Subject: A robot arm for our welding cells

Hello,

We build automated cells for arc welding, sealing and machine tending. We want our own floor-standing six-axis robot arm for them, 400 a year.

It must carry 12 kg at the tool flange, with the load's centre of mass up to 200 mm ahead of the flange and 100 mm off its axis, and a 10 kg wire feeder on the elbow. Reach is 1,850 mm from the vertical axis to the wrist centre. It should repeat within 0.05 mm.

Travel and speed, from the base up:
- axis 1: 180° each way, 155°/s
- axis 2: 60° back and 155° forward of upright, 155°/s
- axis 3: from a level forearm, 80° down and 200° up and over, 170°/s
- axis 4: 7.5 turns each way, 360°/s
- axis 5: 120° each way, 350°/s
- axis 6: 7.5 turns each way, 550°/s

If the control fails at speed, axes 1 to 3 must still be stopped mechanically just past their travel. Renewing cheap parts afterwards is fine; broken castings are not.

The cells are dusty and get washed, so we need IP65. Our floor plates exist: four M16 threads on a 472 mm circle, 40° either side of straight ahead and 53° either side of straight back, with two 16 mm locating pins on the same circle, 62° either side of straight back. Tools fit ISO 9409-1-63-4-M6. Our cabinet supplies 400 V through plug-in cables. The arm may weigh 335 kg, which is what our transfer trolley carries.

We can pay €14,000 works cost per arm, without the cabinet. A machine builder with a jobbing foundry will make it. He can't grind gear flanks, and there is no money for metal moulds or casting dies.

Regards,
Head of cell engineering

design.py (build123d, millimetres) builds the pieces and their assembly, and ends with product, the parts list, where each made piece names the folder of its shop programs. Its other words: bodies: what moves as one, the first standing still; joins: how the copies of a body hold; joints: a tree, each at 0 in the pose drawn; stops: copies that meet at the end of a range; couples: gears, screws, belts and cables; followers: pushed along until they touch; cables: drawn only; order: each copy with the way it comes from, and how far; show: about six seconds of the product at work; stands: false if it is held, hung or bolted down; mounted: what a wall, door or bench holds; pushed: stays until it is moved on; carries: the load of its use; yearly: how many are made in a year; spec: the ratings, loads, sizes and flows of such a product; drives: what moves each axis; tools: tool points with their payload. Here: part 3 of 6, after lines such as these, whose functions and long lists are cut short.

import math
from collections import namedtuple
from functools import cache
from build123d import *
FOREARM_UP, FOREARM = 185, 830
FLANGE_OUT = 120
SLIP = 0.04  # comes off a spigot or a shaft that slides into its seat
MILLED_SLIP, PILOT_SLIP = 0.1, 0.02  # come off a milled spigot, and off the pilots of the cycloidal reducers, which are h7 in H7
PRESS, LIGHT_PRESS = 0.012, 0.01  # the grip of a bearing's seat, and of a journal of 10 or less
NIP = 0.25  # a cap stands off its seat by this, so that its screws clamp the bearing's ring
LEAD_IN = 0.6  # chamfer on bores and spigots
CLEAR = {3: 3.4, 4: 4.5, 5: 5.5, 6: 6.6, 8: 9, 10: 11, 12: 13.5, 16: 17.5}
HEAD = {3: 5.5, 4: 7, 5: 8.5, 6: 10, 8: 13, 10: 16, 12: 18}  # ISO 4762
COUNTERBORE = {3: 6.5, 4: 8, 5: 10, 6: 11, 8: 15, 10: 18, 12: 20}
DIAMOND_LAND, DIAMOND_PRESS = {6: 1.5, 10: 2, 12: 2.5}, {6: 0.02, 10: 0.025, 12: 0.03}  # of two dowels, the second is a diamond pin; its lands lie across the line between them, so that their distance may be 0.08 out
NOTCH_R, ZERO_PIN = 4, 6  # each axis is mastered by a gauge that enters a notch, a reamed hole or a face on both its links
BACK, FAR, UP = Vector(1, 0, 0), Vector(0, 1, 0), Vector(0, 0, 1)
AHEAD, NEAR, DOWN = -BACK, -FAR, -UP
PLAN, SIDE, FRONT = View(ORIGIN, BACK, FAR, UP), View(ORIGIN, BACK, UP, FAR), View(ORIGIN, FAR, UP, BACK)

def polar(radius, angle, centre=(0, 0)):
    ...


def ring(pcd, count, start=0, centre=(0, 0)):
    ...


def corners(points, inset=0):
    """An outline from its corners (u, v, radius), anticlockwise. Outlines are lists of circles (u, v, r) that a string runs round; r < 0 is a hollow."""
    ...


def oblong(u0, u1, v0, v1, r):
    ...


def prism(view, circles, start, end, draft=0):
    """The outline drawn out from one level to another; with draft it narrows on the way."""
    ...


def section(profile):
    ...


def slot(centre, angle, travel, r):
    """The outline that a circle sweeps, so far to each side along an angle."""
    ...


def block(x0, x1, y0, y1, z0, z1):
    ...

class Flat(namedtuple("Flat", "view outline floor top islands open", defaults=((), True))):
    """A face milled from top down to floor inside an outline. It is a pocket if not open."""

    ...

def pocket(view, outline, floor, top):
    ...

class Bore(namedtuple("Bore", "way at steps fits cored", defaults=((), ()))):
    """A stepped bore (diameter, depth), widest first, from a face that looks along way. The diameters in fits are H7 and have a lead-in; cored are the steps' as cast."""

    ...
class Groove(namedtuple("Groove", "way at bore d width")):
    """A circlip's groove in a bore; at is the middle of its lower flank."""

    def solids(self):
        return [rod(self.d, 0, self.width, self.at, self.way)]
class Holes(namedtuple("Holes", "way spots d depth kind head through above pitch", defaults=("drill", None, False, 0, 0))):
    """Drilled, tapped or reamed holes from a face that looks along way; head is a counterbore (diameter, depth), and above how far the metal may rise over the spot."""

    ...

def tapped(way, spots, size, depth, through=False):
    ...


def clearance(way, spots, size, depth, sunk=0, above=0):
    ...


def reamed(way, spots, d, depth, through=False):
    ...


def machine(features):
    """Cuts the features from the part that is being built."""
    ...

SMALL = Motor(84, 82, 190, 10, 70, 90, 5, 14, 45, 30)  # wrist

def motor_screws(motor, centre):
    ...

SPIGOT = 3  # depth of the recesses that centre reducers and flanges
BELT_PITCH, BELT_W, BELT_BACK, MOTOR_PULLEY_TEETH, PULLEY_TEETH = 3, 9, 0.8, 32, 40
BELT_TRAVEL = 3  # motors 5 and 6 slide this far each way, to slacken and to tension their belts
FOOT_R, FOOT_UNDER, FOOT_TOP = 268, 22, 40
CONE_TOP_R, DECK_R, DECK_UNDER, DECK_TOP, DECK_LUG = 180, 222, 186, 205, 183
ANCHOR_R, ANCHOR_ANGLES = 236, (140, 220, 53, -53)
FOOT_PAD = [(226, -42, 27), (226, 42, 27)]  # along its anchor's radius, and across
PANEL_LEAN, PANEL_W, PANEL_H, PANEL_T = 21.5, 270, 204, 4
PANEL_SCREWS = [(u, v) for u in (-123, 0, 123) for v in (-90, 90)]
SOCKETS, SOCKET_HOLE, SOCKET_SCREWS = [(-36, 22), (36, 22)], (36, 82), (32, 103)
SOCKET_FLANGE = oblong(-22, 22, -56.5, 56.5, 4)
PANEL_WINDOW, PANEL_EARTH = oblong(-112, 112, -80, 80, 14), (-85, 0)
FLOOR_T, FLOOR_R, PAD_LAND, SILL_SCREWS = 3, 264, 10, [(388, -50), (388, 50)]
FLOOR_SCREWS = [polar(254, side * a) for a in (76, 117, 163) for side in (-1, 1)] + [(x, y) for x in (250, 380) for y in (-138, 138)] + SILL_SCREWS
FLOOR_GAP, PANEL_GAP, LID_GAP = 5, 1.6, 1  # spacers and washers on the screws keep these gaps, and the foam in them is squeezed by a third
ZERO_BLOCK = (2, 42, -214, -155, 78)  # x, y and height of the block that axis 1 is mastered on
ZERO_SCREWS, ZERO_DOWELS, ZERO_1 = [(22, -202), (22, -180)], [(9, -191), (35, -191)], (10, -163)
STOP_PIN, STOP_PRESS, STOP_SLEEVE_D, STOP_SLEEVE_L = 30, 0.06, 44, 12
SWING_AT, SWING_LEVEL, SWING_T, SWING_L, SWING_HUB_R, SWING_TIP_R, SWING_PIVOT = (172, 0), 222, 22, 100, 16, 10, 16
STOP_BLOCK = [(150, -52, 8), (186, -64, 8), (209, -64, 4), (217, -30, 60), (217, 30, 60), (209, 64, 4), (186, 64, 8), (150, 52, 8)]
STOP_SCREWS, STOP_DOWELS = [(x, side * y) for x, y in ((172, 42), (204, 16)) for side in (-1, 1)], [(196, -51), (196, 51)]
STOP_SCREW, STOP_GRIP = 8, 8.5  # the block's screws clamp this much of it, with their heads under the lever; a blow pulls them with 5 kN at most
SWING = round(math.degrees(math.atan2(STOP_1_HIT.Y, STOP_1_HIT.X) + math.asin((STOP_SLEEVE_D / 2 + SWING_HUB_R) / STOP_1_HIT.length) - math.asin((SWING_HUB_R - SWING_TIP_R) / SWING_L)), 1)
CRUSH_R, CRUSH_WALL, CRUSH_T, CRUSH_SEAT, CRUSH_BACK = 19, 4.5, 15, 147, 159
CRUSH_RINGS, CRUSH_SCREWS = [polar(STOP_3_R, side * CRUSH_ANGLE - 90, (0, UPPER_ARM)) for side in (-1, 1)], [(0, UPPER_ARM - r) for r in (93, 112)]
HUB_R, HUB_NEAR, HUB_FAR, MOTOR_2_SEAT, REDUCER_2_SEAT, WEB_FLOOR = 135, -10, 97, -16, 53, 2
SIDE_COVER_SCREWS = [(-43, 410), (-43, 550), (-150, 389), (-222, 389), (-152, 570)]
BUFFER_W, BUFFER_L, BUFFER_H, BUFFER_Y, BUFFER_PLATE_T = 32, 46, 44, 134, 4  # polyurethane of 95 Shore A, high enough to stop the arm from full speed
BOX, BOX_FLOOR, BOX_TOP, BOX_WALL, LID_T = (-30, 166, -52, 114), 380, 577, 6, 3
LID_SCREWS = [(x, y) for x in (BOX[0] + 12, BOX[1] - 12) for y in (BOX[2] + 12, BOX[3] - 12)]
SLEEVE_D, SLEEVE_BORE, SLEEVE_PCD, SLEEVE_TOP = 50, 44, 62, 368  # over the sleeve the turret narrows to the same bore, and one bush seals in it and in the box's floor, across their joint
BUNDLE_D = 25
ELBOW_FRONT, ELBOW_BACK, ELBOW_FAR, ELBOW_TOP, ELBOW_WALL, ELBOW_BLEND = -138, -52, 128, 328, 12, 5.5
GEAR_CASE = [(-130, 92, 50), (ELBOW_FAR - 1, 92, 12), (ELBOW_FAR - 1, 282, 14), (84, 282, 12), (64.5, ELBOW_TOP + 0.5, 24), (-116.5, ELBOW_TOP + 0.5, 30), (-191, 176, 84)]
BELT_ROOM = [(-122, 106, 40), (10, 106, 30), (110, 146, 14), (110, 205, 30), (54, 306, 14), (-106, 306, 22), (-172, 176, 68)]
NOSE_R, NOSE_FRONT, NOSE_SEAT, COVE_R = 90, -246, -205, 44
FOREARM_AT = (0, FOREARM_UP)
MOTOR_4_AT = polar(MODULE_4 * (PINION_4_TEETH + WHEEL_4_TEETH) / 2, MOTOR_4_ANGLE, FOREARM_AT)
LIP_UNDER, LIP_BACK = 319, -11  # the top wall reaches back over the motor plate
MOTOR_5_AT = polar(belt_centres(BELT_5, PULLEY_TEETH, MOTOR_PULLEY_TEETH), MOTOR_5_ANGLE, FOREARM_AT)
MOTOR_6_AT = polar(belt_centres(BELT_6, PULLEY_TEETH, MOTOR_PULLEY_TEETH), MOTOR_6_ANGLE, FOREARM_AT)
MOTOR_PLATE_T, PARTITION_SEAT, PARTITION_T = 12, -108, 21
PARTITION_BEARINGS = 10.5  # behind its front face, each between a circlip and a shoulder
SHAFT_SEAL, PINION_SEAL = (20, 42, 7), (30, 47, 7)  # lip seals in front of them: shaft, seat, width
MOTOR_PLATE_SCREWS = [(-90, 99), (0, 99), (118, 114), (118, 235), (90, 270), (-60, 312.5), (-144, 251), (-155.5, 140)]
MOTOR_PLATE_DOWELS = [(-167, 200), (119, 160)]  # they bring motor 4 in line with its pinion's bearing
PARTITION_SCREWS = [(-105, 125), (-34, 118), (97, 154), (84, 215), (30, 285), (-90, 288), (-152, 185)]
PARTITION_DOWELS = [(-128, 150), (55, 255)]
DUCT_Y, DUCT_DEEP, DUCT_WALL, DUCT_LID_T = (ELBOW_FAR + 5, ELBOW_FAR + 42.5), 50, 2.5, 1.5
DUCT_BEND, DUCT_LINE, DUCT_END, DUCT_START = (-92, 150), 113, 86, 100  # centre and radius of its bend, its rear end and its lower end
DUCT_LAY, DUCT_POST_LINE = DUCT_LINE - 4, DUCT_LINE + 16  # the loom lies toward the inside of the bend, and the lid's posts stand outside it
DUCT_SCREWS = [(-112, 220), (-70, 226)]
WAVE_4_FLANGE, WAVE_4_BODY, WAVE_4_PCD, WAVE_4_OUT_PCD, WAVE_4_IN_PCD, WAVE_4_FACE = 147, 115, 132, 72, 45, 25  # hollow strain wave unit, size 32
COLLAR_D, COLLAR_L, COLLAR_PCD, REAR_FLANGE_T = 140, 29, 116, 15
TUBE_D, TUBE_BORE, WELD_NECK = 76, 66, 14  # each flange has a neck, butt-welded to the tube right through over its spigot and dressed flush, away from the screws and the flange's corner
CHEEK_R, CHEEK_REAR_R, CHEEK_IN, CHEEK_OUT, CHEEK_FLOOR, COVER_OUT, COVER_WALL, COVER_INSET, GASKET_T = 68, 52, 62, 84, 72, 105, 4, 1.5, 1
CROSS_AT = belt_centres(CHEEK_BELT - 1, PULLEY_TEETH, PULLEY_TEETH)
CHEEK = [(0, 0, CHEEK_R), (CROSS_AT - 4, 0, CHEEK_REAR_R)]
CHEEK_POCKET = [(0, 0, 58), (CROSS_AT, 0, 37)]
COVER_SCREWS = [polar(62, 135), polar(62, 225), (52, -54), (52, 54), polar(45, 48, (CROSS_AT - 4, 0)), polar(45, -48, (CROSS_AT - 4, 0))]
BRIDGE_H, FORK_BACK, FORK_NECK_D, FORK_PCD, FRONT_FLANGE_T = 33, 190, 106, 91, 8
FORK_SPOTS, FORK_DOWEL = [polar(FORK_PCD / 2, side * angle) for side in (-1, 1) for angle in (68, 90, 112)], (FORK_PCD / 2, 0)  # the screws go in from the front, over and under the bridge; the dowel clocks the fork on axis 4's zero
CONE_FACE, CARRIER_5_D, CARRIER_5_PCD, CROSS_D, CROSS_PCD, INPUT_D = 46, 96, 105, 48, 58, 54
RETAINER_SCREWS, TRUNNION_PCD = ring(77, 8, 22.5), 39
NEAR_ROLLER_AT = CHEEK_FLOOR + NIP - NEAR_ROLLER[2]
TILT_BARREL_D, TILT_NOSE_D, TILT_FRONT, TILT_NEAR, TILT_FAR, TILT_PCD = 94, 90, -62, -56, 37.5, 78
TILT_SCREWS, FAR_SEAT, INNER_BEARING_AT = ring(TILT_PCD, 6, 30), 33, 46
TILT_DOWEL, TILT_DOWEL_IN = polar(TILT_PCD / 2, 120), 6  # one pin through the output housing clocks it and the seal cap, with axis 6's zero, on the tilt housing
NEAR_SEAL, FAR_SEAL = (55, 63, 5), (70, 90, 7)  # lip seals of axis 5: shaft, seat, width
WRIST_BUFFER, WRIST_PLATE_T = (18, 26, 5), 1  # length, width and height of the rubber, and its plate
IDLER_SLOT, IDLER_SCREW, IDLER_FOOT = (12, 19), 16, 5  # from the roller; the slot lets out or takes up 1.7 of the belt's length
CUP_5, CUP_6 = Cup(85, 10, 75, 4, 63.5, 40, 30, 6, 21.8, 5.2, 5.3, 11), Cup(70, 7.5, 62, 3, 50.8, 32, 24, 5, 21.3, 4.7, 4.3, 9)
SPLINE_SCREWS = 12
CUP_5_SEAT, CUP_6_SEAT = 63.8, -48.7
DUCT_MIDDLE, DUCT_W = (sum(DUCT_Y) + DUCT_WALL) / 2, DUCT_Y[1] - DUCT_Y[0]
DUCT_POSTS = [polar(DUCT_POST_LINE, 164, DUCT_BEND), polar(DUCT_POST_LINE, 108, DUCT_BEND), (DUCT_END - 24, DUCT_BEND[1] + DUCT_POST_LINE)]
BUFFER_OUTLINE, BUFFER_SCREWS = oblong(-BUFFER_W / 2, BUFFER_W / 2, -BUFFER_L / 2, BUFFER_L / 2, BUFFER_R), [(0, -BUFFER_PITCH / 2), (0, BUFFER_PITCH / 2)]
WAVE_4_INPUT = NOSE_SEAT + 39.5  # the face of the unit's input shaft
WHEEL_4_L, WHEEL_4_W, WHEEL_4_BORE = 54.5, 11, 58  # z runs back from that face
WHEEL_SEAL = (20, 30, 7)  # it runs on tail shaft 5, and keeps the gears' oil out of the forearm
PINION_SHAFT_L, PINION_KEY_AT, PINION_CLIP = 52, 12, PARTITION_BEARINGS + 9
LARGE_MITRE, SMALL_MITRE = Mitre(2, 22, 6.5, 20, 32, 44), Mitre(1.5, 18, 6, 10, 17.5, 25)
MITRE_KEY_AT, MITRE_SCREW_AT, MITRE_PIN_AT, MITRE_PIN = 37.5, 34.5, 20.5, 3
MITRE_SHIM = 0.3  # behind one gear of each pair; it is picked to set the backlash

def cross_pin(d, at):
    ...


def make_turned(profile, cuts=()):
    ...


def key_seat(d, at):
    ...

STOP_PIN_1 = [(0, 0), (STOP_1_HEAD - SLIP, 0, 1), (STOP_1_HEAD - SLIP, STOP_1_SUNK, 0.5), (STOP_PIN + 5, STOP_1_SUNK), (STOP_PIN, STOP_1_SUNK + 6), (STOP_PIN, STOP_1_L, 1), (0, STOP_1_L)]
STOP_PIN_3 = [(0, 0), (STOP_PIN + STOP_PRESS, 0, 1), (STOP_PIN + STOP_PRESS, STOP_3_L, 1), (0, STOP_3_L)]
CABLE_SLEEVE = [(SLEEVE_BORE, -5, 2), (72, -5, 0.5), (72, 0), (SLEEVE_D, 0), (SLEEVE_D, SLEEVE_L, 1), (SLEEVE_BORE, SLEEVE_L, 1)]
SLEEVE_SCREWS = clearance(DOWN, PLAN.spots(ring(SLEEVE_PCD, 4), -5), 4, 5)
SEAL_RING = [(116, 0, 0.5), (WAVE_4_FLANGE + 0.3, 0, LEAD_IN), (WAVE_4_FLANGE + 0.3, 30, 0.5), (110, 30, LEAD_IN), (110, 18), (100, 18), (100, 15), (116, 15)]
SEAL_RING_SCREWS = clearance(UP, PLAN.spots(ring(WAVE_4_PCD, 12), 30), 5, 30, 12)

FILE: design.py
COLLAR_AT = NOSE_SEAT - WAVE_4_FACE  # z runs forward from the unit's output face
COLLAR = [(47, -2.5), (56 - SLIP, -2.5, LEAD_IN), (56 - SLIP, 0), (90, 0, 1), (90, 17.5), (COLLAR_D, 17.5, 0.5), (COLLAR_D, COLLAR_L, 0.5), (90, COLLAR_L, LEAD_IN), (90, COLLAR_L - SPIGOT), (47, COLLAR_L - SPIGOT)]
COLLAR_SCREWS = clearance(UP, PLAN.spots(ring(WAVE_4_OUT_PCD, 12), COLLAR_L - SPIGOT), 5, COLLAR_L - SPIGOT, 8)
COLLAR_CUTS = [COLLAR_SCREWS, tapped(UP, PLAN.spots(ring(COLLAR_PCD, 8, 22.5), COLLAR_L), 6, COLLAR_L - 17.5, True)]

WELD_STOCK = 0.8  # on both flanges' faces and pilots and in the bearing's seat; these and the wrist's holes are cut in line after welding, clocked on the rear flange's flat
REAR_SEAM = REAR_FLANGE_T + WELD_NECK
REAR_FLANGE = [(56, -2.5, 0.5), (90 - MILLED_SLIP, -2.5, LEAD_IN), (90 - MILLED_SLIP, 0), (COLLAR_D, 0, 0.5), (COLLAR_D, REAR_FLANGE_T, 3), (TUBE_D, REAR_FLANGE_T, 1),
               (TUBE_D, REAR_SEAM), (TUBE_BORE - 0.4, REAR_SEAM), (TUBE_BORE - 0.4, REAR_SEAM + 10, 1), (56, REAR_SEAM + 10, 0.5)]
REAR_FLANGE_SCREWS = clearance(UP, PLAN.spots(ring(COLLAR_PCD, 8, 22.5), REAR_FLANGE_T), 6, REAR_FLANGE_T, 6.5)
REAR_FLANGE_CUTS = [REAR_FLANGE_SCREWS, pocket(FRONT, oblong(-30, 30, -12, REAR_FLANGE_T + 12, 7), -COLLAR_D / 2 + 2, -COLLAR_D / 2)]  # the flat is axis 4's zero mark
FRONT_FLANGE_BACK = FORK_BACK + FRONT_FLANGE_T
TUBE_AT = FRONT_FLANGE_BACK + WELD_NECK
TUBE_L = FOREARM + COLLAR_AT - COLLAR_L - REAR_SEAM - TUBE_AT
FOREARM_TUBE = [(TUBE_BORE, 0), (TUBE_D, 0), (TUBE_D, TUBE_L), (TUBE_BORE, TUBE_L)]

INPUT_BEARING_AT = CROSS_AT + LARGE_MITRE.back  # z runs back from the wrist centre
FRONT_FLANGE = [(42, INPUT_BEARING_AT - 6, LEAD_IN), (INPUT_D - SLIP, INPUT_BEARING_AT - 6, 1), (INPUT_D - SLIP, FORK_BACK), (FORK_NECK_D, FORK_BACK, 0.5), (FORK_NECK_D, FRONT_FLANGE_BACK, 1), (TUBE_D, FRONT_FLANGE_BACK, 1),
                (TUBE_D, TUBE_AT), (TUBE_BORE - 0.4, TUBE_AT), (TUBE_BORE - 0.4, TUBE_AT + 10, 1), (56, TUBE_AT + 10, 1), (56, FRONT_FLANGE_BACK), (37, FRONT_FLANGE_BACK, 1),
                (37, INPUT_BEARING_AT + 12), (42, INPUT_BEARING_AT + 12), (42, INPUT_BEARING_AT), (44.5, INPUT_BEARING_AT), (44.5, INPUT_BEARING_AT - 1.85), (42, INPUT_BEARING_AT - 1.85)]
FRONT_FLANGE_HOLES = [tapped(DOWN, PLAN.spots(FORK_SPOTS, FORK_BACK), 6, FRONT_FLANGE_T, True), reamed(DOWN, [PLAN.at(*FORK_DOWEL, FORK_BACK)], 6, FRONT_FLANGE_T, True)]

# The two drive shafts; z runs back from the cross shafts' axis
PULLEY_L, PULLEY_BOSS, BELT_LINE = 15.2, 2.5, 8.85
PULLEY_5_AT, PULLEY_6_AT = -86, -69  # from axis 3
TO_ELBOW = FOREARM - CROSS_AT
THRUST, NEEDLE_L = (10, 18, 5.5), 12  # a ball bearing takes the thrust of shaft 6's mitre gear
SHAFT_5_FRONT, SHAFT_5_BACK, SHAFT_6_FRONT, SHAFT_6_BACK = SMALL_MITRE.back + THRUST[2], TO_ELBOW + PULLEY_6_AT - 1, -30, TO_ELBOW + PULLEY_6_AT + 15
CLIP_5_AT = LARGE_MITRE.back + 12
NEEDLE_SEAT, NEEDLE_RELIEF, SHAFT_5_BORE, NEEDLE_DEPTH = 14 - 2 * PRESS, 14.2, 13, 31  # each cup slides through a relief, clear of the hub's key and screw, and is pressed only its own width, up to a shoulder
COUPLING_AT, COUPLING_D, COUPLING_SEAT, COUPLING_GRIP, COUPLING_PRESS = 344, 28, 14, 23, 0.03  # shaft 5 is two drawn tubes, pressed into the coupling whose needle bearing keeps shaft 6 from whirling; the fits hold 90 N m
COUPLING_BORE, COUPLING_END = 20 - COUPLING_PRESS, COUPLING_SEAT / 2 + COUPLING_GRIP
SHAFT_COUPLING = [(COUPLING_BORE, -COUPLING_END, LEAD_IN), (COUPLING_D, -COUPLING_END, 1), (COUPLING_D, COUPLING_END, 1), (COUPLING_BORE, COUPLING_END, LEAD_IN), (COUPLING_BORE, COUPLING_SEAT / 2), (NEEDLE_SEAT, COUPLING_SEAT / 2, 0.3),
                  (NEEDLE_SEAT, -NEEDLE_L / 2), (SHAFT_5_BORE, -NEEDLE_L / 2), (SHAFT_5_BORE, -COUPLING_SEAT / 2), (COUPLING_BORE, -COUPLING_SEAT / 2)]
DRIVE_END, TAIL_START = COUPLING_AT - COUPLING_SEAT / 2, COUPLING_AT + COUPLING_SEAT / 2

def needle_seat(end, inward):
    """A tube's bore, from the shoulder out to its end."""
    shoulder, mouth = end + inward * NEEDLE_DEPTH, end + inward * (NEEDLE_DEPTH - NEEDLE_L - 0.5)
    return [(SHAFT_5_BORE, shoulder), (NEEDLE_SEAT, shoulder), (NEEDLE_SEAT, mouth), (NEEDLE_RELIEF, mouth - inward * 0.5), (NEEDLE_RELIEF, end, 0.3)]


SHAFT_5 = [*needle_seat(SHAFT_5_FRONT, 1), (20, SHAFT_5_FRONT, 0.5), (20, CLIP_5_AT), (19, CLIP_5_AT), (19, CLIP_5_AT + 1.3), (20, CLIP_5_AT + 1.3), (20, DRIVE_END, 0.5), (SHAFT_5_BORE, DRIVE_END)]
TAIL_SHAFT_5 = [*needle_seat(SHAFT_5_BACK, -1), (20, SHAFT_5_BACK, 0.5), (20, TAIL_START, 0.5), (SHAFT_5_BORE, TAIL_START)]
SEAL_TRACK = (TO_ELBOW + WAVE_4_INPUT + WHEEL_4_L - WHEEL_SEAL[2] - 3, TO_ELBOW + PARTITION_SEAT + SHAFT_SEAL[2] - 1)  # the tail shaft is hardened and ground here, under the lips of the wheel's and the partition's seals
NEEDLES = [SHAFT_5_FRONT + NEEDLE_DEPTH - NEEDLE_L, COUPLING_AT - NEEDLE_L / 2, SHAFT_5_BACK - NEEDLE_DEPTH]  # their front faces
SHAFT_5_CUTS, TAIL_SHAFT_5_CUTS = [key_seat(20, MITRE_KEY_AT)], [key_seat(20, TO_ELBOW + PULLEY_5_AT + BELT_LINE)]
CLIP_6_AT = SHAFT_6_FRONT + 4.9
SHAFT_6 = [(0, SHAFT_6_FRONT), (10, SHAFT_6_FRONT, 0.5), (10, CLIP_6_AT), (9.6, CLIP_6_AT), (9.6, CLIP_6_AT + 1.1), (10, CLIP_6_AT + 1.1), (10, SHAFT_6_BACK, 0.5), (0, SHAFT_6_BACK)]
SHAFT_6_CUTS = [cross_pin(10, MITRE_PIN_AT), key_seat(10, TO_ELBOW + PULLEY_6_AT + BELT_LINE)]

# In the fork, z runs outward from the middle plane
SHIM_AT, PULLEY_AT, SHAFT_END = INNER_BEARING_AT - MITRE_SHIM, CHEEK_OUT, CHEEK_OUT + 15
SEAT_6000 = 26 - PRESS
CROSS_CARRIER = [(SEAT_6000, INNER_BEARING_AT, LEAD_IN), (CROSS_D - SLIP, INNER_BEARING_AT, 1), (CROSS_D - SLIP, CHEEK_FLOOR), (68, CHEEK_FLOOR, 0.5), (68, CHEEK_FLOOR + 5, 0.5), (36, CHEEK_FLOOR + 5), (36, PULLEY_AT, 0.5),
                 (SEAT_6000, PULLEY_AT, LEAD_IN), (SEAT_6000, PULLEY_AT - 8), (22, PULLEY_AT - 8), (22, INNER_BEARING_AT + 8), (SEAT_6000, INNER_BEARING_AT + 8)]
CROSS_CARRIER_SCREWS = clearance(UP, PLAN.spots(ring(CROSS_PCD, 4), CHEEK_FLOOR + 5), 4, 5)
CROSS_SHAFT_5 = [(0, 20), (20, 20, 0.5), (20, LARGE_MITRE.back), (24, LARGE_MITRE.back), (24, SHIM_AT - 0.4), (14, SHIM_AT - 0.4), (14, SHIM_AT), (10, SHIM_AT), (10, SHAFT_END, 0.5), (0, SHAFT_END)]
CROSS_SHAFT_5_CUTS = [key_seat(20, MITRE_KEY_AT), key_seat(10, PULLEY_AT + BELT_LINE)]
CROSS_SHAFT_6 = [(0, 11), (10, 11, 0.5), (10, SMALL_MITRE.back), (14, SMALL_MITRE.back), (14, SHIM_AT), (10, SHIM_AT), (10, SHAFT_END, 0.5), (0, SHAFT_END)]
CROSS_SHAFT_6_CUTS = [cross_pin(10, MITRE_PIN_AT), key_seat(10, PULLEY_AT + BELT_LINE)]
NEAR_TRUNNION = [(SEAT_6000, INNER_BEARING_AT, LEAD_IN), (50 - 0.01, INNER_BEARING_AT, 1), (50 - 0.01, CHEEK_FLOOR + NIP), (54.5, CHEEK_FLOOR + NIP), (54.5, PULLEY_AT, 0.5), *CROSS_CARRIER[7:]]
NEAR_TRUNNION_SCREWS = clearance(UP, PLAN.spots(ring(TRUNNION_PCD, 4, 45), PULLEY_AT), 4, PULLEY_AT - INNER_BEARING_AT, 11)
BEARING_SPACER = [(50.2, -TILT_NEAR), (NEAR_SEAL[0], -TILT_NEAR, LEAD_IN), (NEAR_SEAL[0], NEAR_ROLLER_AT), (50.2, NEAR_ROLLER_AT)]  # the near seal runs on it

CUP_5_FLOOR, CUP_5_TOP, CAP_5_TOP = CUP_5_SEAT - CUP_5.cup, CUP_5_SEAT + CUP_5.width, CHEEK_OUT + 1.5
FAR_SEAL_AT, END_SHIM, END_PLAY = TILT_FAR + 1, 0.5, 0.1  # the shim is picked to leave wave shaft 5 this play
WAVE_5_SEAT = CUP_5_FLOOR - 5 - END_SHIM - END_PLAY
REDUCER_CARRIER = [(90, FAR_SEAL_AT, LEAD_IN), (CARRIER_5_D - SLIP, FAR_SEAL_AT, LEAD_IN), (CARRIER_5_D - SLIP, CHEEK_FLOOR), (114, CHEEK_FLOOR, 0.5), (114, CHEEK_FLOOR + 6, 0.5), (CUP_5.od, CHEEK_FLOOR + 6, LEAD_IN),
                   (CUP_5.od, CUP_5_SEAT), (66, CUP_5_SEAT), (66, CONE_FACE + 11), (84, CONE_FACE + 11), (84, CONE_FACE + 10 + NIP), (90, CONE_FACE + 10 + NIP)]  # its bearing floats; the near one locates the tilt housing
REDUCER_CARRIER_SCREWS = clearance(UP, PLAN.spots(ring(CARRIER_5_PCD, 8, 22.5), CHEEK_FLOOR + 6), 4, 6)
REDUCER_CARRIER_CUTS = [REDUCER_CARRIER_SCREWS, tapped(UP, PLAN.spots(ring(CUP_5.pcd, SPLINE_SCREWS), CUP_5_SEAT), 4, CUP_5_SEAT - CONE_FACE - 11, True)]
JOURNAL_6814, SEAT_6800, SEAT_686 = 70 + 2 * PRESS, 19 - PRESS, 13 - PRESS
FAR_TRUNNION = [(15, FAR_SEAT), (70 - SLIP, FAR_SEAT, LEAD_IN), (70 - SLIP, TILT_FAR), (JOURNAL_6814, FAR_SEAL_AT), (JOURNAL_6814, CONE_FACE + 10, 0.4), (65, CONE_FACE + 10), (65, CUP_5_FLOOR + 1.5), (CUP_5.boss, CUP_5_FLOOR + 1.5, 0.3), (CUP_5.boss, CUP_5_FLOOR),
                (19, CUP_5_FLOOR, 0.3), (19, WAVE_5_SEAT), (15, WAVE_5_SEAT)]
FAR_TRUNNION_HOLES = clearance(DOWN, PLAN.spots(ring(CUP_5.boss_pcd, 8), FAR_SEAT), CUP_5.boss_screw, CUP_5_FLOOR - FAR_SEAT)
WAVE_SHAFT_5 = [(0, CUP_5_FLOOR - 5), (10 + LIGHT_PRESS, CUP_5_FLOOR - 5, 0.5), (10 + LIGHT_PRESS, CUP_5_FLOOR), (12.6, CUP_5_FLOOR), (12.6, CUP_5_FLOOR + 2), (14, CUP_5_FLOOR + 2), (14, CUP_5_SEAT), (CUP_5.bore, CUP_5_SEAT),
                (CUP_5.bore, PULLEY_AT - 5 - NIP), (10 + LIGHT_PRESS, PULLEY_AT - 5 - NIP), (10 + LIGHT_PRESS, SHAFT_END, 0.5), (0, SHAFT_END)]
WAVE_KEY_5 = CUP_5_SEAT + 7.5
WAVE_SHAFT_5_CUTS = [key_seat(CUP_5.bore, WAVE_KEY_5), key_seat(10, PULLEY_AT + BELT_LINE)]
REDUCER_CAP = [(64, CUP_5_TOP), (CUP_5.od - SLIP, CUP_5_TOP, LEAD_IN), (CUP_5.od - SLIP, CAP_5_TOP, 0.5), (16, CAP_5_TOP), (16, PULLEY_AT), (SEAT_6800, PULLEY_AT), (SEAT_6800, PULLEY_AT - 5, 0.3), (64, PULLEY_AT - 5)]
REDUCER_CAP_SCREWS = clearance(UP, PLAN.spots(ring(CUP_5.pcd, SPLINE_SCREWS), CAP_5_TOP), 4, CAP_5_TOP - CUP_5_TOP, 8)
REDUCER_CAP_PORTS = tapped(UP, PLAN.spots(ring(53, 2), CAP_5_TOP), 5, CAP_5_TOP - PULLEY_AT + 5, True)  # grease inlet and outlet, each shut by a screw

# In the tilt housing, z runs forward from the wrist centre
CUP_6_TOP = -CUP_6_SEAT + CUP_6.width
CUP_6_FLOOR, ROLLER_AT, CAP_6_AT, CAP_6_TOP = CUP_6_TOP + CUP_6.cup, 82, 92, 105
WAVE_6_AT = -CUP_6_SEAT - CUP_6.hub
WAVE_SHAFT_6 = [(0, 11), (10, 11, 0.5), (10, SMALL_MITRE.back), (15 + PRESS, SMALL_MITRE.back, 0.3), (15 + PRESS, 34), (19, 34), (19, WAVE_6_AT), (CUP_6.bore, WAVE_6_AT), (CUP_6.bore, CUP_6_TOP), (8.6, CUP_6_TOP), (8.6, CUP_6_TOP + 1.1),
                (CUP_6.bore, CUP_6_TOP + 1.1), (CUP_6.bore, CUP_6_FLOOR - 1), (6, CUP_6_FLOOR - 1), (6, CUP_6_FLOOR + 5, 0.4), (0, CUP_6_FLOOR + 5)]
WAVE_KEY_6 = WAVE_6_AT + 6
WAVE_SHAFT_6_CUTS = [cross_pin(10, MITRE_PIN_AT), key_seat(CUP_6.bore, WAVE_KEY_6)]
HUB_END = CAP_6_AT + 3.5
OUTPUT_HUB = [(CUP_6.boss, CUP_6_FLOOR - 1.5, 0.3), (46, CUP_6_FLOOR - 1.5, 0.5), (46, ROLLER_AT), (40, ROLLER_AT), (40, HUB_END, LEAD_IN), (0, HUB_END), (0, CUP_6_FLOOR + 7), (10, CUP_6_FLOOR + 7), (10, CUP_6_FLOOR + 5),
              (SEAT_686, CUP_6_FLOOR + 5), (SEAT_686, CUP_6_FLOOR, 0.3), (CUP_6.boss, CUP_6_FLOOR)]
HUB_PCD = 29
OUTPUT_HUB_CUTS = [tapped(DOWN, PLAN.spots(ring(CUP_6.boss_pcd, 8), CUP_6_FLOOR), CUP_6.boss_screw, 9), tapped(UP, PLAN.spots(ring(HUB_PCD, 8, 22.5), HUB_END), 4, 8.2)]
CAP_PILOT, CAP_RIM, CAP_CORD = 87, CAP_6_AT + 5, 1.5  # the seal cap's spigot is centred in the housing's lip, and its O-ring seals there, outside the screws
CAP_GROOVE_AT, CAP_GROOVE_W, CAP_GROOVE_D = CAP_6_AT + 1.6, 1.95, CAP_PILOT - 2.3  # the cord is squeezed by 23%, and fills 79% of it
CAP_D, CAP_LUG = 94, 4  # its rim is milled round, but for a lug on top
CAP_OUTLINE = [(0, 0, CAP_D / 2), *[(side * 5, 2.5 - CAP_D / 2 - CAP_LUG, 2) for side in (-1, 1)]]
OUTPUT_HOUSING = [(56, -TILT_FRONT - 2), (CUP_6.od - SLIP, -TILT_FRONT - 2, LEAD_IN), (CUP_6.od - SLIP, -TILT_FRONT), (88, -TILT_FRONT, 0.5), (88, ROLLER_AT, 0.5), (TILT_NOSE_D + 2, ROLLER_AT), (TILT_NOSE_D + 2, CAP_RIM - NIP, 0.5),
                  (CAP_PILOT, CAP_RIM - NIP, LEAD_IN), (CAP_PILOT, CAP_6_AT - NIP), (65, CAP_6_AT - NIP, LEAD_IN), (65, ROLLER_AT), (56, ROLLER_AT)]
OUTPUT_HOUSING_CUTS = [clearance(UP, PLAN.spots(TILT_SCREWS, CAP_6_AT - NIP), 4, CAP_6_AT - NIP + TILT_FRONT), reamed(UP, [PLAN.at(*TILT_DOWEL, CAP_6_AT - NIP)], 4, CAP_6_AT - NIP + TILT_FRONT, True),
                       *[pocket(FRONT, oblong(-32, 32, -TILT_FRONT - 10, ROLLER_AT, 5), side * 40, side * 46) for side in (-1, 1)]]  # a flat on each side
SEAL_CAP = [(56, CAP_6_AT), (CAP_PILOT - SLIP, CAP_6_AT, 0.5), (CAP_PILOT - SLIP, CAP_GROOVE_AT), (CAP_GROOVE_D, CAP_GROOVE_AT), (CAP_GROOVE_D, CAP_GROOVE_AT + CAP_GROOVE_W), (CAP_PILOT - SLIP, CAP_GROOVE_AT + CAP_GROOVE_W),
            (CAP_PILOT - SLIP, CAP_RIM), (CAP_D + 2 * CAP_LUG, CAP_RIM, 0.5), (CAP_D + 2 * CAP_LUG, CAP_6_TOP, 2), (62, CAP_6_TOP, LEAD_IN), (62, CAP_6_TOP - 8), (56, CAP_6_TOP - 8)]
SEAL_CAP_SCREWS = clearance(UP, PLAN.spots(TILT_SCREWS, CAP_6_TOP), 4, CAP_6_TOP - CAP_6_AT, 5.5)
ZERO_6, ZERO_6_PIN = (-36.5, 0), 4
SEAL_CAP_CUTS = [SEAL_CAP_SCREWS, Flat(PLAN, oblong(-70, 70, -70, 70, 7), CAP_RIM - 0.1, CAP_6_TOP, [CAP_OUTLINE], False), reamed(UP, [PLAN.at(*ZERO_6, CAP_6_TOP)], ZERO_6_PIN, 7), reamed(DOWN, [PLAN.at(*TILT_DOWEL, CAP_6_AT)], 4, 5)]
TOOL_PCD = 63  # ISO 9409-1-63-4-M6: four M6, a 6 H7 dowel hole, a 40 H7 bore and an 80 h8 spigot
TOOL_FLANGE = [(40.02, CAP_6_AT, LEAD_IN), (45, CAP_6_AT, LEAD_IN), (45, CAP_6_TOP + 1), (84, CAP_6_TOP + 1, 0.5), (84, FLANGE_OUT - 6, 0.5), (80, FLANGE_OUT - 6), (80, FLANGE_OUT, LEAD_IN), (40, FLANGE_OUT, LEAD_IN), (40, FLANGE_OUT - 7),
               (0, FLANGE_OUT - 7), (0, HUB_END + NIP), (40.02, HUB_END + NIP)]
TOOL_FLANGE_SCREWS = clearance(UP, PLAN.spots(ring(HUB_PCD, 8, 22.5), FLANGE_OUT - 7), 4, FLANGE_OUT - 7 - HUB_END - NIP, 4.5)
TOOL_FLANGE_CUTS = [TOOL_FLANGE_SCREWS, tapped(UP, PLAN.spots(ring(TOOL_PCD, 4, 45), FLANGE_OUT), 6, FLANGE_OUT - CAP_6_TOP - 1, True), reamed(UP, [Vector(0, -TOOL_PCD / 2, FLANGE_OUT)], 6, 8),
                    reamed(UP, [PLAN.at(*ZERO_6, FLANGE_OUT)], ZERO_6_PIN, FLANGE_OUT - CAP_6_TOP - 1, True)]


# ================================================================ milled plates
def make_plate(view, outline, low, high, cuts):
    with BuildPart() as plate:
        add(prism(view, outline, low, high))
        machine(cuts)
    return plate.part


MOTOR_FACE = ELBOW_BACK + MOTOR_PLATE_T
WRIST_MOTORS = (MOTOR_4_AT, MOTOR_5_AT, MOTOR_6_AT)
MOTOR_PLATE = corners([(GEAR_CASE[0][0], 92, 50), (30, 92, 11), (42, 107, 11), (ELBOW_FAR - 1, 107, 12), *GEAR_CASE[2:4], (66, LIP_UNDER, 22), (-118, LIP_UNDER, 29), GEAR_CASE[-1]])
MOTOR_PLATE_HOLES = clearance(BACK, FRONT.spots(MOTOR_PLATE_SCREWS, MOTOR_FACE), 6, MOTOR_PLATE_T)
TIE_POST, ELBOW_EARTH = (100, 112.5), (62, 230)  # the leads of motors 3, 4 and 6 are laced to a post; where the elbow is earthed
BELT_WINDOW = corners([(-112, 117, 14), (17, 117, 14), (17, 214, 12), (-36, 214, 12), (-36, 174, 11), (-112, 174, 14)])  # a hand goes in to change the belts and to measure their tension
WINDOW_SCREWS = [(-115, 114), (-48, 112.5), (20, 114), (21.25, 165), (20, 217), (-39, 217), (-56, 178.25), (-115, 177)]
SLIDES, SLIDE_HALF, SLIDE_SEAT = {5: (MOTOR_5_AT, 90), 6: (MOTOR_6_AT, 0)}, 37, ELBOW_BACK + 7  # each belt's motor is guided by its pilot in a slot, and screwed to a tapped plate in a recess behind it
SLIDE_KEEPERS = [polar(side * (SLIDE_HALF + 4), angle + 90, polar(side * 20, angle, spot)) for spot, angle in SLIDES.values() for side in (-1, 1)]  # two washers keep each plate there while its motor is off


def slide_recess(centre, angle):
    half, reach = SLIDE_HALF + 0.3, SLIDE_HALF + BELT_TRAVEL
    return [(*polar(v, angle + 90, polar(u, angle, centre)), r) for u, v, r in oblong(-reach, reach, -half, half, 5)]


MOTOR_PLATE_CUTS = [Bore(BACK, FRONT.at(*MOTOR_4_AT, MOTOR_FACE), [(SMALL.pilot, MOTOR_PLATE_T)], [SMALL.pilot]),
                    reamed(BACK, FRONT.spots(MOTOR_PLATE_DOWELS, MOTOR_FACE), 6, MOTOR_PLATE_T, True),
                    tapped(BACK, FRONT.spots(motor_screws(SMALL, MOTOR_4_AT), MOTOR_FACE), SMALL.screw, MOTOR_PLATE_T, True),
                    *[pocket(FRONT, outline, ELBOW_BACK - 0.5, MOTOR_FACE) for outline in (BELT_WINDOW, *[slot(spot, angle, BELT_TRAVEL, SMALL.pilot / 2 + 0.1) for spot, angle in SLIDES.values()])],
                    *[pocket(FRONT, slot(screw, angle, BELT_TRAVEL, CLEAR[SMALL.screw] / 2), SLIDE_SEAT - 0.5, MOTOR_FACE) for spot, angle in SLIDES.values() for screw in motor_screws(SMALL, spot)],
                    *[pocket(FRONT, slide_recess(*slide), SLIDE_SEAT, ELBOW_BACK) for slide in SLIDES.values()], tapped(AHEAD, FRONT.spots(SLIDE_KEEPERS, ELBOW_BACK), 4, 6.5),
                    tapped(BACK, FRONT.spots([ELBOW_EARTH, *WINDOW_SCREWS], MOTOR_FACE), 4, MOTOR_PLATE_T, True), tapped(BACK, [FRONT.at(*TIE_POST, MOTOR_FACE)], 5, MOTOR_PLATE_T, True), MOTOR_PLATE_HOLES]

PARTITION = corners(BELT_ROOM, 0.5)  # keeps the oil of axis 4's gears from the belts
PARTITION_HOLES = clearance(BACK, FRONT.spots(PARTITION_SCREWS, PARTITION_SEAT + PARTITION_T), 5, PARTITION_T)
PARTITION_SEATS = [(FOREARM_AT, 37, 1.6, SHAFT_SEAL), (MOTOR_4_AT, 42, 1.85, PINION_SEAL)]  # place, bore, the width of its circlip's groove, and its seal
PARTITION_CUTS = [*[Bore(AHEAD, FRONT.at(*spot, PARTITION_SEAT), [seal[1:], (d - PRESS, PINION_CLIP), (d - 4, PARTITION_T)], [seal[1], d - PRESS]) for spot, d, _, seal in PARTITION_SEATS],
                  *[Groove(AHEAD, FRONT.at(*spot, PARTITION_SEAT + PARTITION_BEARINGS), d, d + 2.5, width) for spot, d, width, _ in PARTITION_SEATS],
                  Holes(AHEAD, FRONT.spots(PARTITION_SCREWS, PARTITION_SEAT), CLEAR[5], PARTITION_T, through=True), reamed(AHEAD, FRONT.spots(PARTITION_DOWELS, PARTITION_SEAT), 6, PARTITION_T, True)]

ZERO_TOP, (ZERO_FRONT, ZERO_BACK) = DECK_TOP + ZERO_BLOCK[4], ZERO_BLOCK[:2]
ZERO_PROFILE = corners([(ZERO_FRONT - 16, DECK_TOP, 1), (ZERO_BACK + 14, DECK_TOP, 1), (ZERO_BACK + 14, DECK_TOP + 30, 2), (ZERO_BACK, DECK_TOP + 48, 12), (ZERO_BACK, ZERO_TOP, 2), (ZERO_FRONT + 4, ZERO_TOP, 1), (ZERO_FRONT, ZERO_TOP - 6, 1),
                        (ZERO_FRONT, DECK_TOP + 26, 12), (ZERO_FRONT - 16, DECK_TOP + 4, 2)])  # with a sloping foot on each side
ZERO_HOLES = clearance(UP, PLAN.spots(ZERO_SCREWS, ZERO_TOP), 8, ZERO_BLOCK[4], 14)
ZERO_CUTS = [ZERO_HOLES, reamed(UP, [PLAN.at(*ZERO_1, ZERO_TOP)], ZERO_PIN, 14), reamed(DOWN, PLAN.spots(ZERO_DOWELS, DECK_TOP), 6, 12)]

SWING_STOP = [(0, 0, SWING_HUB_R), (SWING_L, 0, SWING_TIP_R)]
SWING_STOP_CUTS = [reamed(UP, [Vector(0, 0, SWING_T)], SWING_PIVOT, SWING_T, True)]
STOP_FLOOR, STOP_TOP, PIVOT_L = SWING_LEVEL, SWING_LEVEL + SWING_T - 2, 40
STOP_BLOCK_HOLES = clearance(UP, PLAN.spots(STOP_SCREWS, STOP_TOP), STOP_SCREW, STOP_TOP - DECK_TOP, STOP_TOP - DECK_TOP - STOP_GRIP)
STOP_BLOCK_CUTS = [STOP_BLOCK_HOLES, pocket(PLAN, [(*SWING_AT, SWING_HUB_R + 0.2), *[(*polar(SWING_L, side * SWING, SWING_AT), SWING_TIP_R) for side in (-1, 1)]], STOP_FLOOR, STOP_TOP),
                   reamed(UP, [PLAN.at(*SWING_AT, STOP_FLOOR)], SWING_PIVOT, STOP_FLOOR - DECK_TOP, True), reamed(DOWN, PLAN.spots(STOP_DOWELS, DECK_TOP), 12, 14)]

IDLER_BLOCK, IDLER_H = [(0, 0, 6), (IDLER_SLOT[1], 0, 4.5)], PULLEY_AT + BELT_LINE - BELT_W / 2 - 1 - CHEEK_FLOOR
IDLER_CUTS = [tapped(UP, [Vector(0, 0, IDLER_H)], 6, 11), Flat(PLAN, oblong(6, 40, -20, 20, 6), IDLER_FOOT, IDLER_H, (), False), pocket(PLAN, [(u, 0, CLEAR[4] / 2) for u in IDLER_SLOT], -0.5, IDLER_H)]


# ================================================================ laser-cut pieces
Sheet = namedtuple("Sheet", "view level thickness outline windows taps", defaults=((),))


def circles_at(spots, d):
    return [[(u, v, d / 2)] for u, v in spots]


def round_holes(spots, size):
    return circles_at(spots, CLEAR[size])


def make_sheet(sheet):
    with BuildPart() as plate:
        add(prism(sheet.view, sheet.outline, sheet.level, sheet.level + sheet.thickness))
        add([prism(sheet.view, window, sheet.level - 1, sheet.level + sheet.thickness + 1) for window in sheet.windows], mode=Mode.SUBTRACT)
        machine(sheet.taps)
    return plate.part


FLOOR_OUTLINE = [(225, -158, -10), (396, -142, 6), (396, 142, 6), (225, 158, -10), (0, 0, FLOOR_R)]
FOOT_WINDOWS = [[(*polar(v, angle + 90, polar(u, angle)), r + 1.5) for u, v, r in FOOT_PAD] for angle in ANCHOR_ANGLES]
BASE_FLOOR = Sheet(PLAN, FOOT_UNDER - FLOOR_GAP - FLOOR_T, FLOOR_T, FLOOR_OUTLINE, FOOT_WINDOWS + round_holes(FLOOR_SCREWS, 4))
FLOOR_GASKET = Sheet(PLAN, FOOT_UNDER - FLOOR_GAP, 8, FLOOR_OUTLINE, FOOT_WINDOWS + circles_at(FLOOR_SCREWS, 8.2))  # a whole mat, which the harness lies over
BOARD, BOARD_AT, BOARD_SCREWS, STANDOFF = (150, 40, 1.6), (0, -56), [(u, v) for u in (-70, 70) for v in (-15, 15)], 8
SOCKET_CORNERS = [(a * SOCKET_SCREWS[0] / 2, b * SOCKET_SCREWS[1] / 2) for a in (-1, 1) for b in (-1, 1)]
SOCKET_SPOTS = [(u + a, v + b) for u, v in SOCKETS for a, b in SOCKET_CORNERS]
SOCKET_SEAT = PANEL_T + 0.85 * GASKET_T  # the screws squeeze each socket's gasket to this
SOCKET_GASKET = Sheet(PLAN, 0, GASKET_T, SOCKET_FLANGE, [oblong(-SOCKET_HOLE[0] / 2, SOCKET_HOLE[0] / 2, -SOCKET_HOLE[1] / 2, SOCKET_HOLE[1] / 2, 3)] + round_holes(SOCKET_CORNERS, 4))
STANDOFF_SPOTS = [(BOARD_AT[0] + u, BOARD_AT[1] + v) for u, v in BOARD_SCREWS]
BOARD_INLET, BOARD_OUTLETS, CELL_HOLDER_HOLES = (-58, 0), [(45, 2.5), (57, 2.5)], [(21.25, -6.1), (-25.2, 6)]
PANEL_OUTLINE = oblong(-PANEL_W / 2, PANEL_W / 2, -PANEL_H / 2, PANEL_H / 2, 6)
POST_L, POST_SPAN, BUSH_PLATE_T = 100, 88, 5  # two posts behind the panel carry the bush that grips the harness in the base
POST_SPOTS = [(0, SOCKETS[0][1] + side * POST_SPAN / 2) for side in (-1, 1)]
BUSH_PLATE = Sheet(PLAN, -POST_L - BUSH_PLATE_T, BUSH_PLATE_T, [(*POST_SPOTS[0], 8), (0, SOCKETS[0][1], 30), (*POST_SPOTS[1], 8), (-0.5, SOCKETS[0][1], 30)], circles_at([(0, SOCKETS[0][1])], SLEEVE_BORE) + round_holes(POST_SPOTS, 5))
PANEL_GASKET = Sheet(PLAN, -(PANEL_GAP + 2.5) / 2, 2.5, PANEL_OUTLINE, [PANEL_WINDOW] + circles_at(PANEL_SCREWS, 12.2))
CONNECTOR_PANEL = Sheet(PLAN, 0, PANEL_T, PANEL_OUTLINE,
                        round_holes(PANEL_SCREWS, 6) + [oblong(u - SOCKET_HOLE[0] / 2, u + SOCKET_HOLE[0] / 2, v - SOCKET_HOLE[1] / 2, v + SOCKET_HOLE[1] / 2, 3) for u, v in SOCKETS],
                        [tapped(UP, PLAN.spots(SOCKET_SPOTS + [PANEL_EARTH], PANEL_T), 4, PANEL_T, True), tapped(UP, PLAN.spots(STANDOFF_SPOTS, PANEL_T), 3, PANEL_T, True),
                         tapped(UP, PLAN.spots(POST_SPOTS, PANEL_T), 5, PANEL_T, True)])
BOX_LID = Sheet(PLAN, BOX_TOP + LID_GAP, LID_T, oblong(*BOX, 10), round_holes(LID_SCREWS, 5))
LID_WINDOW = corners([(x + dx, y + dy, 8) for (x, y), steps in zip([LID_SCREWS[k] for k in (0, 2, 3, 1)], ([(-4, 20), (20, -4)], [(-20, -4), (4, 20)], [(4, -20), (-20, 4)], [(20, 4), (-4, -20)])) for dx, dy in steps])
LID_GASKET = Sheet(PLAN, BOX_TOP, 1.5, oblong(*BOX, 10), [LID_WINDOW] + circles_at(LID_SCREWS, 10.2))
SIDE_COVER = Sheet(SIDE, HUB_FAR, 2, corners([(-236, 380.5, 12), (-35, 380.5, 12), (-35, 580, 6), (-94, 580, 12), (-94, 546, 5), (-140, 546, 5), (-140, 580, 6), (-163, 580, 6), (-194, 503, 60), (-236, 482, 8)]), round_holes(SIDE_COVER_SCREWS, 5))
BEARING_RETAINER = Sheet(PLAN, CHEEK_FLOOR + NIP, 4, [(0, 0, 45)], [[(0, 0, 30.25)]] + round_holes(RETAINER_SCREWS, 4))
COVER_GASKET = Sheet(SIDE, CHEEK_OUT, GASKET_T, CHEEK, [CHEEK_POCKET] + round_holes(COVER_SCREWS, 4))
BUFFER_PLATE = Sheet(PLAN, 0, BUFFER_PLATE_T, BUFFER_OUTLINE, round_holes(BUFFER_SCREWS, 6))
WRIST_BUFFER_OUTLINE = oblong(-WRIST_BUFFER[1] / 2, WRIST_BUFFER[1] / 2, -WRIST_BUFFER[0] / 2, WRIST_BUFFER[0] / 2, 3)
WRIST_PAD = Sheet(PLAN, 0, WRIST_BUFFER[2], WRIST_BUFFER_OUTLINE, circles_at([(0, 0)], COUNTERBORE[4]))
WRIST_BUFFER_PLATE = Sheet(PLAN, 0, WRIST_PLATE_T, WRIST_BUFFER_OUTLINE, round_holes([(0, 0)], 4))
DUCT_HALF = (DUCT_DEEP / 2 - DUCT_WALL, (DUCT_W - DUCT_WALL) / 2)
DUCT_BUSH = Sheet(PLAN, 0, 8, [*oblong(-DUCT_HALF[0], DUCT_HALF[0], -DUCT_HALF[1], DUCT_HALF[1], 2)[:3], (DUCT_LAY - DUCT_LINE + 8, DUCT_HALF[1] - 2, 2), (DUCT_LAY - DUCT_LINE, 0, -BUNDLE_D / 2),
                               (DUCT_LAY - DUCT_LINE - 8, DUCT_HALF[1] - 2, 2), (2 - DUCT_HALF[0], DUCT_HALF[1] - 2, 2)], [])  # open toward the lid; it grips the loom where that leaves the duct
DUCT_OUT, DUCT_IN, LID_START = DUCT_LINE + DUCT_DEEP / 2, DUCT_LINE - DUCT_DEEP / 2, 172
DUCT_LID = Sheet(SIDE, DUCT_Y[1], DUCT_LID_T, [(*polar(DUCT_OUT - 2.9, LID_START, DUCT_BEND), 3), (*polar(DUCT_IN + 3.1, LID_START, DUCT_BEND), 3), (*DUCT_BEND, -DUCT_IN), (DUCT_END - 3, DUCT_BEND[1] + DUCT_IN + 3, 3),
                                               (DUCT_END - 3, DUCT_BEND[1] + DUCT_OUT - 3, 3), (*DUCT_BEND, DUCT_OUT)], round_holes(DUCT_POSTS, 4))
STOP_SLEEVE = Sheet(PLAN, 0, STOP_SLEEVE_L, [(0, 0, STOP_SLEEVE_D / 2)], circles_at([(0, 0)], STOP_PIN - 0.6))
CRUSH_X, CRUSH_Z, CRUSH_HALF, CRUSH_FILLET = *CRUSH_RINGS[1], 10, 2.5
CRUSH_NECK = math.sqrt((CRUSH_R + CRUSH_FILLET + 0.05) ** 2 - (CRUSH_X - CRUSH_HALF - CRUSH_FILLET) ** 2)
CRUSH_SIDE = [(CRUSH_HALF - 3, CRUSH_Z - 18, 3), (CRUSH_HALF + CRUSH_FILLET, CRUSH_Z - CRUSH_NECK, -CRUSH_FILLET), (CRUSH_X, CRUSH_Z, CRUSH_R), (CRUSH_HALF + CRUSH_FILLET, CRUSH_Z + CRUSH_NECK, -CRUSH_FILLET), (CRUSH_HALF - 3, CRUSH_Z + 16, 3)]

CRUSH_STOP = Sheet(SIDE, CRUSH_SEAT - CRUSH_T, CRUSH_T, CRUSH_SIDE + [(-x, z, r) for x, z, r in CRUSH_SIDE[::-1]], circles_at(CRUSH_RINGS, 2 * (CRUSH_R - CRUSH_WALL)),
                   [tapped(FAR, SIDE.spots(CRUSH_SCREWS, CRUSH_SEAT), 10, CRUSH_T, True)])
SLIDE_PLATE = Sheet(PLAN, 0, 6, oblong(-SLIDE_HALF, SLIDE_HALF, -SLIDE_HALF, SLIDE_HALF, 5), [[(0, 0, 28)]], [tapped(UP, PLAN.spots(motor_screws(SMALL, (0, 0)), 6), SMALL.screw, 6, True)])
WINDOW_OUTLINE = corners([(-121, 108, 5), (25.5, 108, 5), (25.5, 222.5, 5), (-44.5, 222.5, 5), (-44.5, 182.5, 3), (-121, 182.5, 5)])
WINDOW_GASKET = Sheet(FRONT, MOTOR_FACE, GASKET_T, WINDOW_OUTLINE, [BELT_WINDOW] + round_holes(WINDOW_SCREWS, 4))
WINDOW_COVER = Sheet(FRONT, MOTOR_FACE + 0.85 * GASKET_T, 3, WINDOW_OUTLINE, round_holes(WINDOW_SCREWS, 4))
DUCT_LUG = Sheet(SIDE, ELBOW_FAR, DUCT_Y[0] - ELBOW_FAR, oblong(-126, -56, 208, 256, 6), round_holes(DUCT_SCREWS, 6))


def make_encoder_board():
    with BuildPart() as board:
        Box(*BOARD, align=(Align.CENTER, Align.CENTER, Align.MIN))
        with Locations(*BOARD_SCREWS):
            Hole(1.6)
        with Locations(*CELL_HOLDER_HOLES):
            Hole(1.3)
    return board.part


# ================================================================ turned, milled and laser-cut pieces by name
def make_stop_pin_1():
    return make_turned(STOP_PIN_1)


def make_stop_pin_3():
    return make_turned(STOP_PIN_3)


def make_cable_sleeve():
    return make_turned(CABLE_SLEEVE, [SLEEVE_SCREWS])


def make_seal_ring():
    return make_turned(SEAL_RING, [SEAL_RING_SCREWS])


def make_collar():
    return make_turned(COLLAR, COLLAR_CUTS)


def make_rear_flange():
    return make_turned(REAR_FLANGE, REAR_FLANGE_CUTS)


def make_forearm_tube():
    return make_turned(FOREARM_TUBE)


def make_front_flange():
    return make_turned(FRONT_FLANGE, FRONT_FLANGE_HOLES)


def make_drive_shaft_5():
    return make_turned(SHAFT_5, SHAFT_5_CUTS)


def make_shaft_coupling():
    return make_turned(SHAFT_COUPLING)


def make_tail_shaft_5():
    return make_turned(TAIL_SHAFT_5, TAIL_SHAFT_5_CUTS)


def make_drive_shaft_6():
    return make_turned(SHAFT_6, SHAFT_6_CUTS)


def make_cross_carrier():
    return make_turned(CROSS_CARRIER, [CROSS_CARRIER_SCREWS])


def make_cross_shaft_5():
    return make_turned(CROSS_SHAFT_5, CROSS_SHAFT_5_CUTS)


def make_mitre_shaft():
    return make_turned(CROSS_SHAFT_6, CROSS_SHAFT_6_CUTS)


def make_near_trunnion():
    return make_turned(NEAR_TRUNNION, [NEAR_TRUNNION_SCREWS])


def make_bearing_spacer():
    return make_turned(BEARING_SPACER)


def make_reducer_carrier():
    return make_turned(REDUCER_CARRIER, REDUCER_CARRIER_CUTS)


def make_far_trunnion():
    return make_turned(FAR_TRUNNION, [FAR_TRUNNION_HOLES])


def make_wave_shaft_5():
    return make_turned(WAVE_SHAFT_5, WAVE_SHAFT_5_CUTS)


def make_reducer_cap():
    return make_turned(REDUCER_CAP, [REDUCER_CAP_SCREWS, REDUCER_CAP_PORTS])


def make_wave_shaft_6():
    return make_turned(WAVE_SHAFT_6, WAVE_SHAFT_6_CUTS)


def make_output_hub():
    return make_turned(OUTPUT_HUB, OUTPUT_HUB_CUTS)


def make_output_housing():
    return make_turned(OUTPUT_HOUSING, OUTPUT_HOUSING_CUTS)


def make_seal_cap():
    return make_turned(SEAL_CAP, SEAL_CAP_CUTS)


def make_tool_flange():
    return make_turned(TOOL_FLANGE, TOOL_FLANGE_CUTS)


def make_motor_plate():
    return make_plate(FRONT, MOTOR_PLATE, ELBOW_BACK, MOTOR_FACE, MOTOR_PLATE_CUTS)


def make_partition():
    return make_plate(FRONT, PARTITION, PARTITION_SEAT, PARTITION_SEAT + PARTITION_T, PARTITION_CUTS)


def make_zero_block():
    return make_plate(SIDE, ZERO_PROFILE, *ZERO_BLOCK[2:4], ZERO_CUTS)


def make_stop_block():
    return make_plate(PLAN, corners(STOP_BLOCK), DECK_TOP, STOP_TOP, STOP_BLOCK_CUTS)


def make_swing_stop():
    return make_plate(PLAN, SWING_STOP, 0, SWING_T, SWING_STOP_CUTS)


def make_idler_block():
    return make_plate(PLAN, IDLER_BLOCK, 0, IDLER_H, IDLER_CUTS)


def make_base_floor():
    return make_sheet(BASE_FLOOR)


def make_connector_panel():
    return make_sheet(CONNECTOR_PANEL)


def make_box_lid():
    return make_sheet(BOX_LID)


def make_side_cover():
    return make_sheet(SIDE_COVER)


def make_bearing_retainer():
    return make_sheet(BEARING_RETAINER)


def make_duct_lug():
    return make_sheet(DUCT_LUG)


def make_cover_gasket():
    return make_sheet(COVER_GASKET)


def make_floor_gasket():
    return make_sheet(FLOOR_GASKET)


def make_panel_gasket():
    return make_sheet(PANEL_GASKET)


def make_lid_gasket():
    return make_sheet(LID_GASKET)


def make_buffer_plate():
    return make_sheet(BUFFER_PLATE)


def make_wrist_buffer():
    return make_sheet(WRIST_PAD)


def make_wrist_buffer_plate():
    return make_sheet(WRIST_BUFFER_PLATE)


def make_duct_bush():
    return make_sheet(DUCT_BUSH)


def make_stop_sleeve():
    return make_sheet(STOP_SLEEVE)


def make_bush_plate():
    return make_sheet(BUSH_PLATE)


def make_window_gasket():
    return make_sheet(WINDOW_GASKET)


def make_crush_stop():
    return make_sheet(CRUSH_STOP)


def make_slide_plate():
    return make_sheet(SLIDE_PLATE)


def make_duct_lid():
    return make_sheet(DUCT_LID)


def make_window_cover():
    return make_sheet(WINDOW_COVER)


# ================================================================ bought pieces
@cache
def make_screw(size, length):
    """ISO 4762."""
    with BuildPart() as screw:
        revolve(section([(0, -length), (size, -length, 0.1 * size), (size, 0), (HEAD[size], 0), (HEAD[size], size, 0.09 * size), (0, size)]), Axis.Z)
        with BuildSketch(Plane.XY.offset(size)):
            RegularPolygon({3: 2.5, 4: 3, 5: 4, 6: 5, 8: 6, 10: 8, 12: 10}[size] / 2, 6, major_radius=False)
        extrude(amount=-0.55 * size, mode=Mode.SUBTRACT)
    return screw.part


def make_button_screw(length):
    """ISO 7380, M4."""
    with BuildPart() as screw:
        revolve(section([(0, -length), (4, -length, 0.4), (4, 0), (7.6, 0), (7.6, 0.4), (6.2, 1.5), (3.4, 2.2), (0, 2.2)]), Axis.Z)
        with BuildSketch(Plane.XY.offset(2.2)):
            RegularPolygon(1.25, 6, major_radius=False)
        extrude(amount=-1.5, mode=Mode.SUBTRACT)
    return screw.part


SET_SCREW_L = 6


def make_set_screw():
    with BuildPart() as screw:
        revolve(section([(0, -SET_SCREW_L), (4, -SET_SCREW_L, 0.45), (4, 0), (0, 0)]), Axis.Z)
        with BuildSketch():
            RegularPolygon(1, 6, major_radius=False)
        extrude(amount=-2.3, mode=Mode.SUBTRACT)
    return screw.part


def make_dowel(d, length):
    return make_turned([(0, 0), (d, 0, 0.1 * d), (d, length, 0.1 * d), (0, length)])


def make_diamond_pin(d, length, shank):
    """The round shank is pressed in, s6 in H7, so that it can't turn; the head keeps a land on +y and on -y."""
    tight, head, land = d + DIAMOND_PRESS[d], d - SLIP, DIAMOND_LAND[d]
    with BuildPart() as pin:
        revolve(section([(0, 0), (tight, 0, 0.1 * d), (tight, shank), (head, shank), (head, length, 0.1 * d), (0, length)]), Axis.Z)
        with BuildSketch(Plane.XY.offset(shank)):
            Circle(d)
            Polygon((0.35 * d, 0), (land / 2, d / 2), (-land / 2, d / 2), (-0.35 * d, 0), (-land / 2, -d / 2), (land / 2, -d / 2), align=None, mode=Mode.SUBTRACT)
        extrude(amount=length - shank, mode=Mode.SUBTRACT)
    return pin.part


def make_cross_pin():
    """ISO 8752, as it sits in its hole."""
    with BuildPart() as pin:
        revolve(section([(MITRE_PIN - 1.2, 0), (MITRE_PIN, 0, 0.3), (MITRE_PIN, 16, 0.3), (MITRE_PIN - 1.2, 16)]), Axis.Z)
        add(block(0, MITRE_PIN, -0.18, 0.18, 0, 16), mode=Mode.SUBTRACT)
    return pin.part
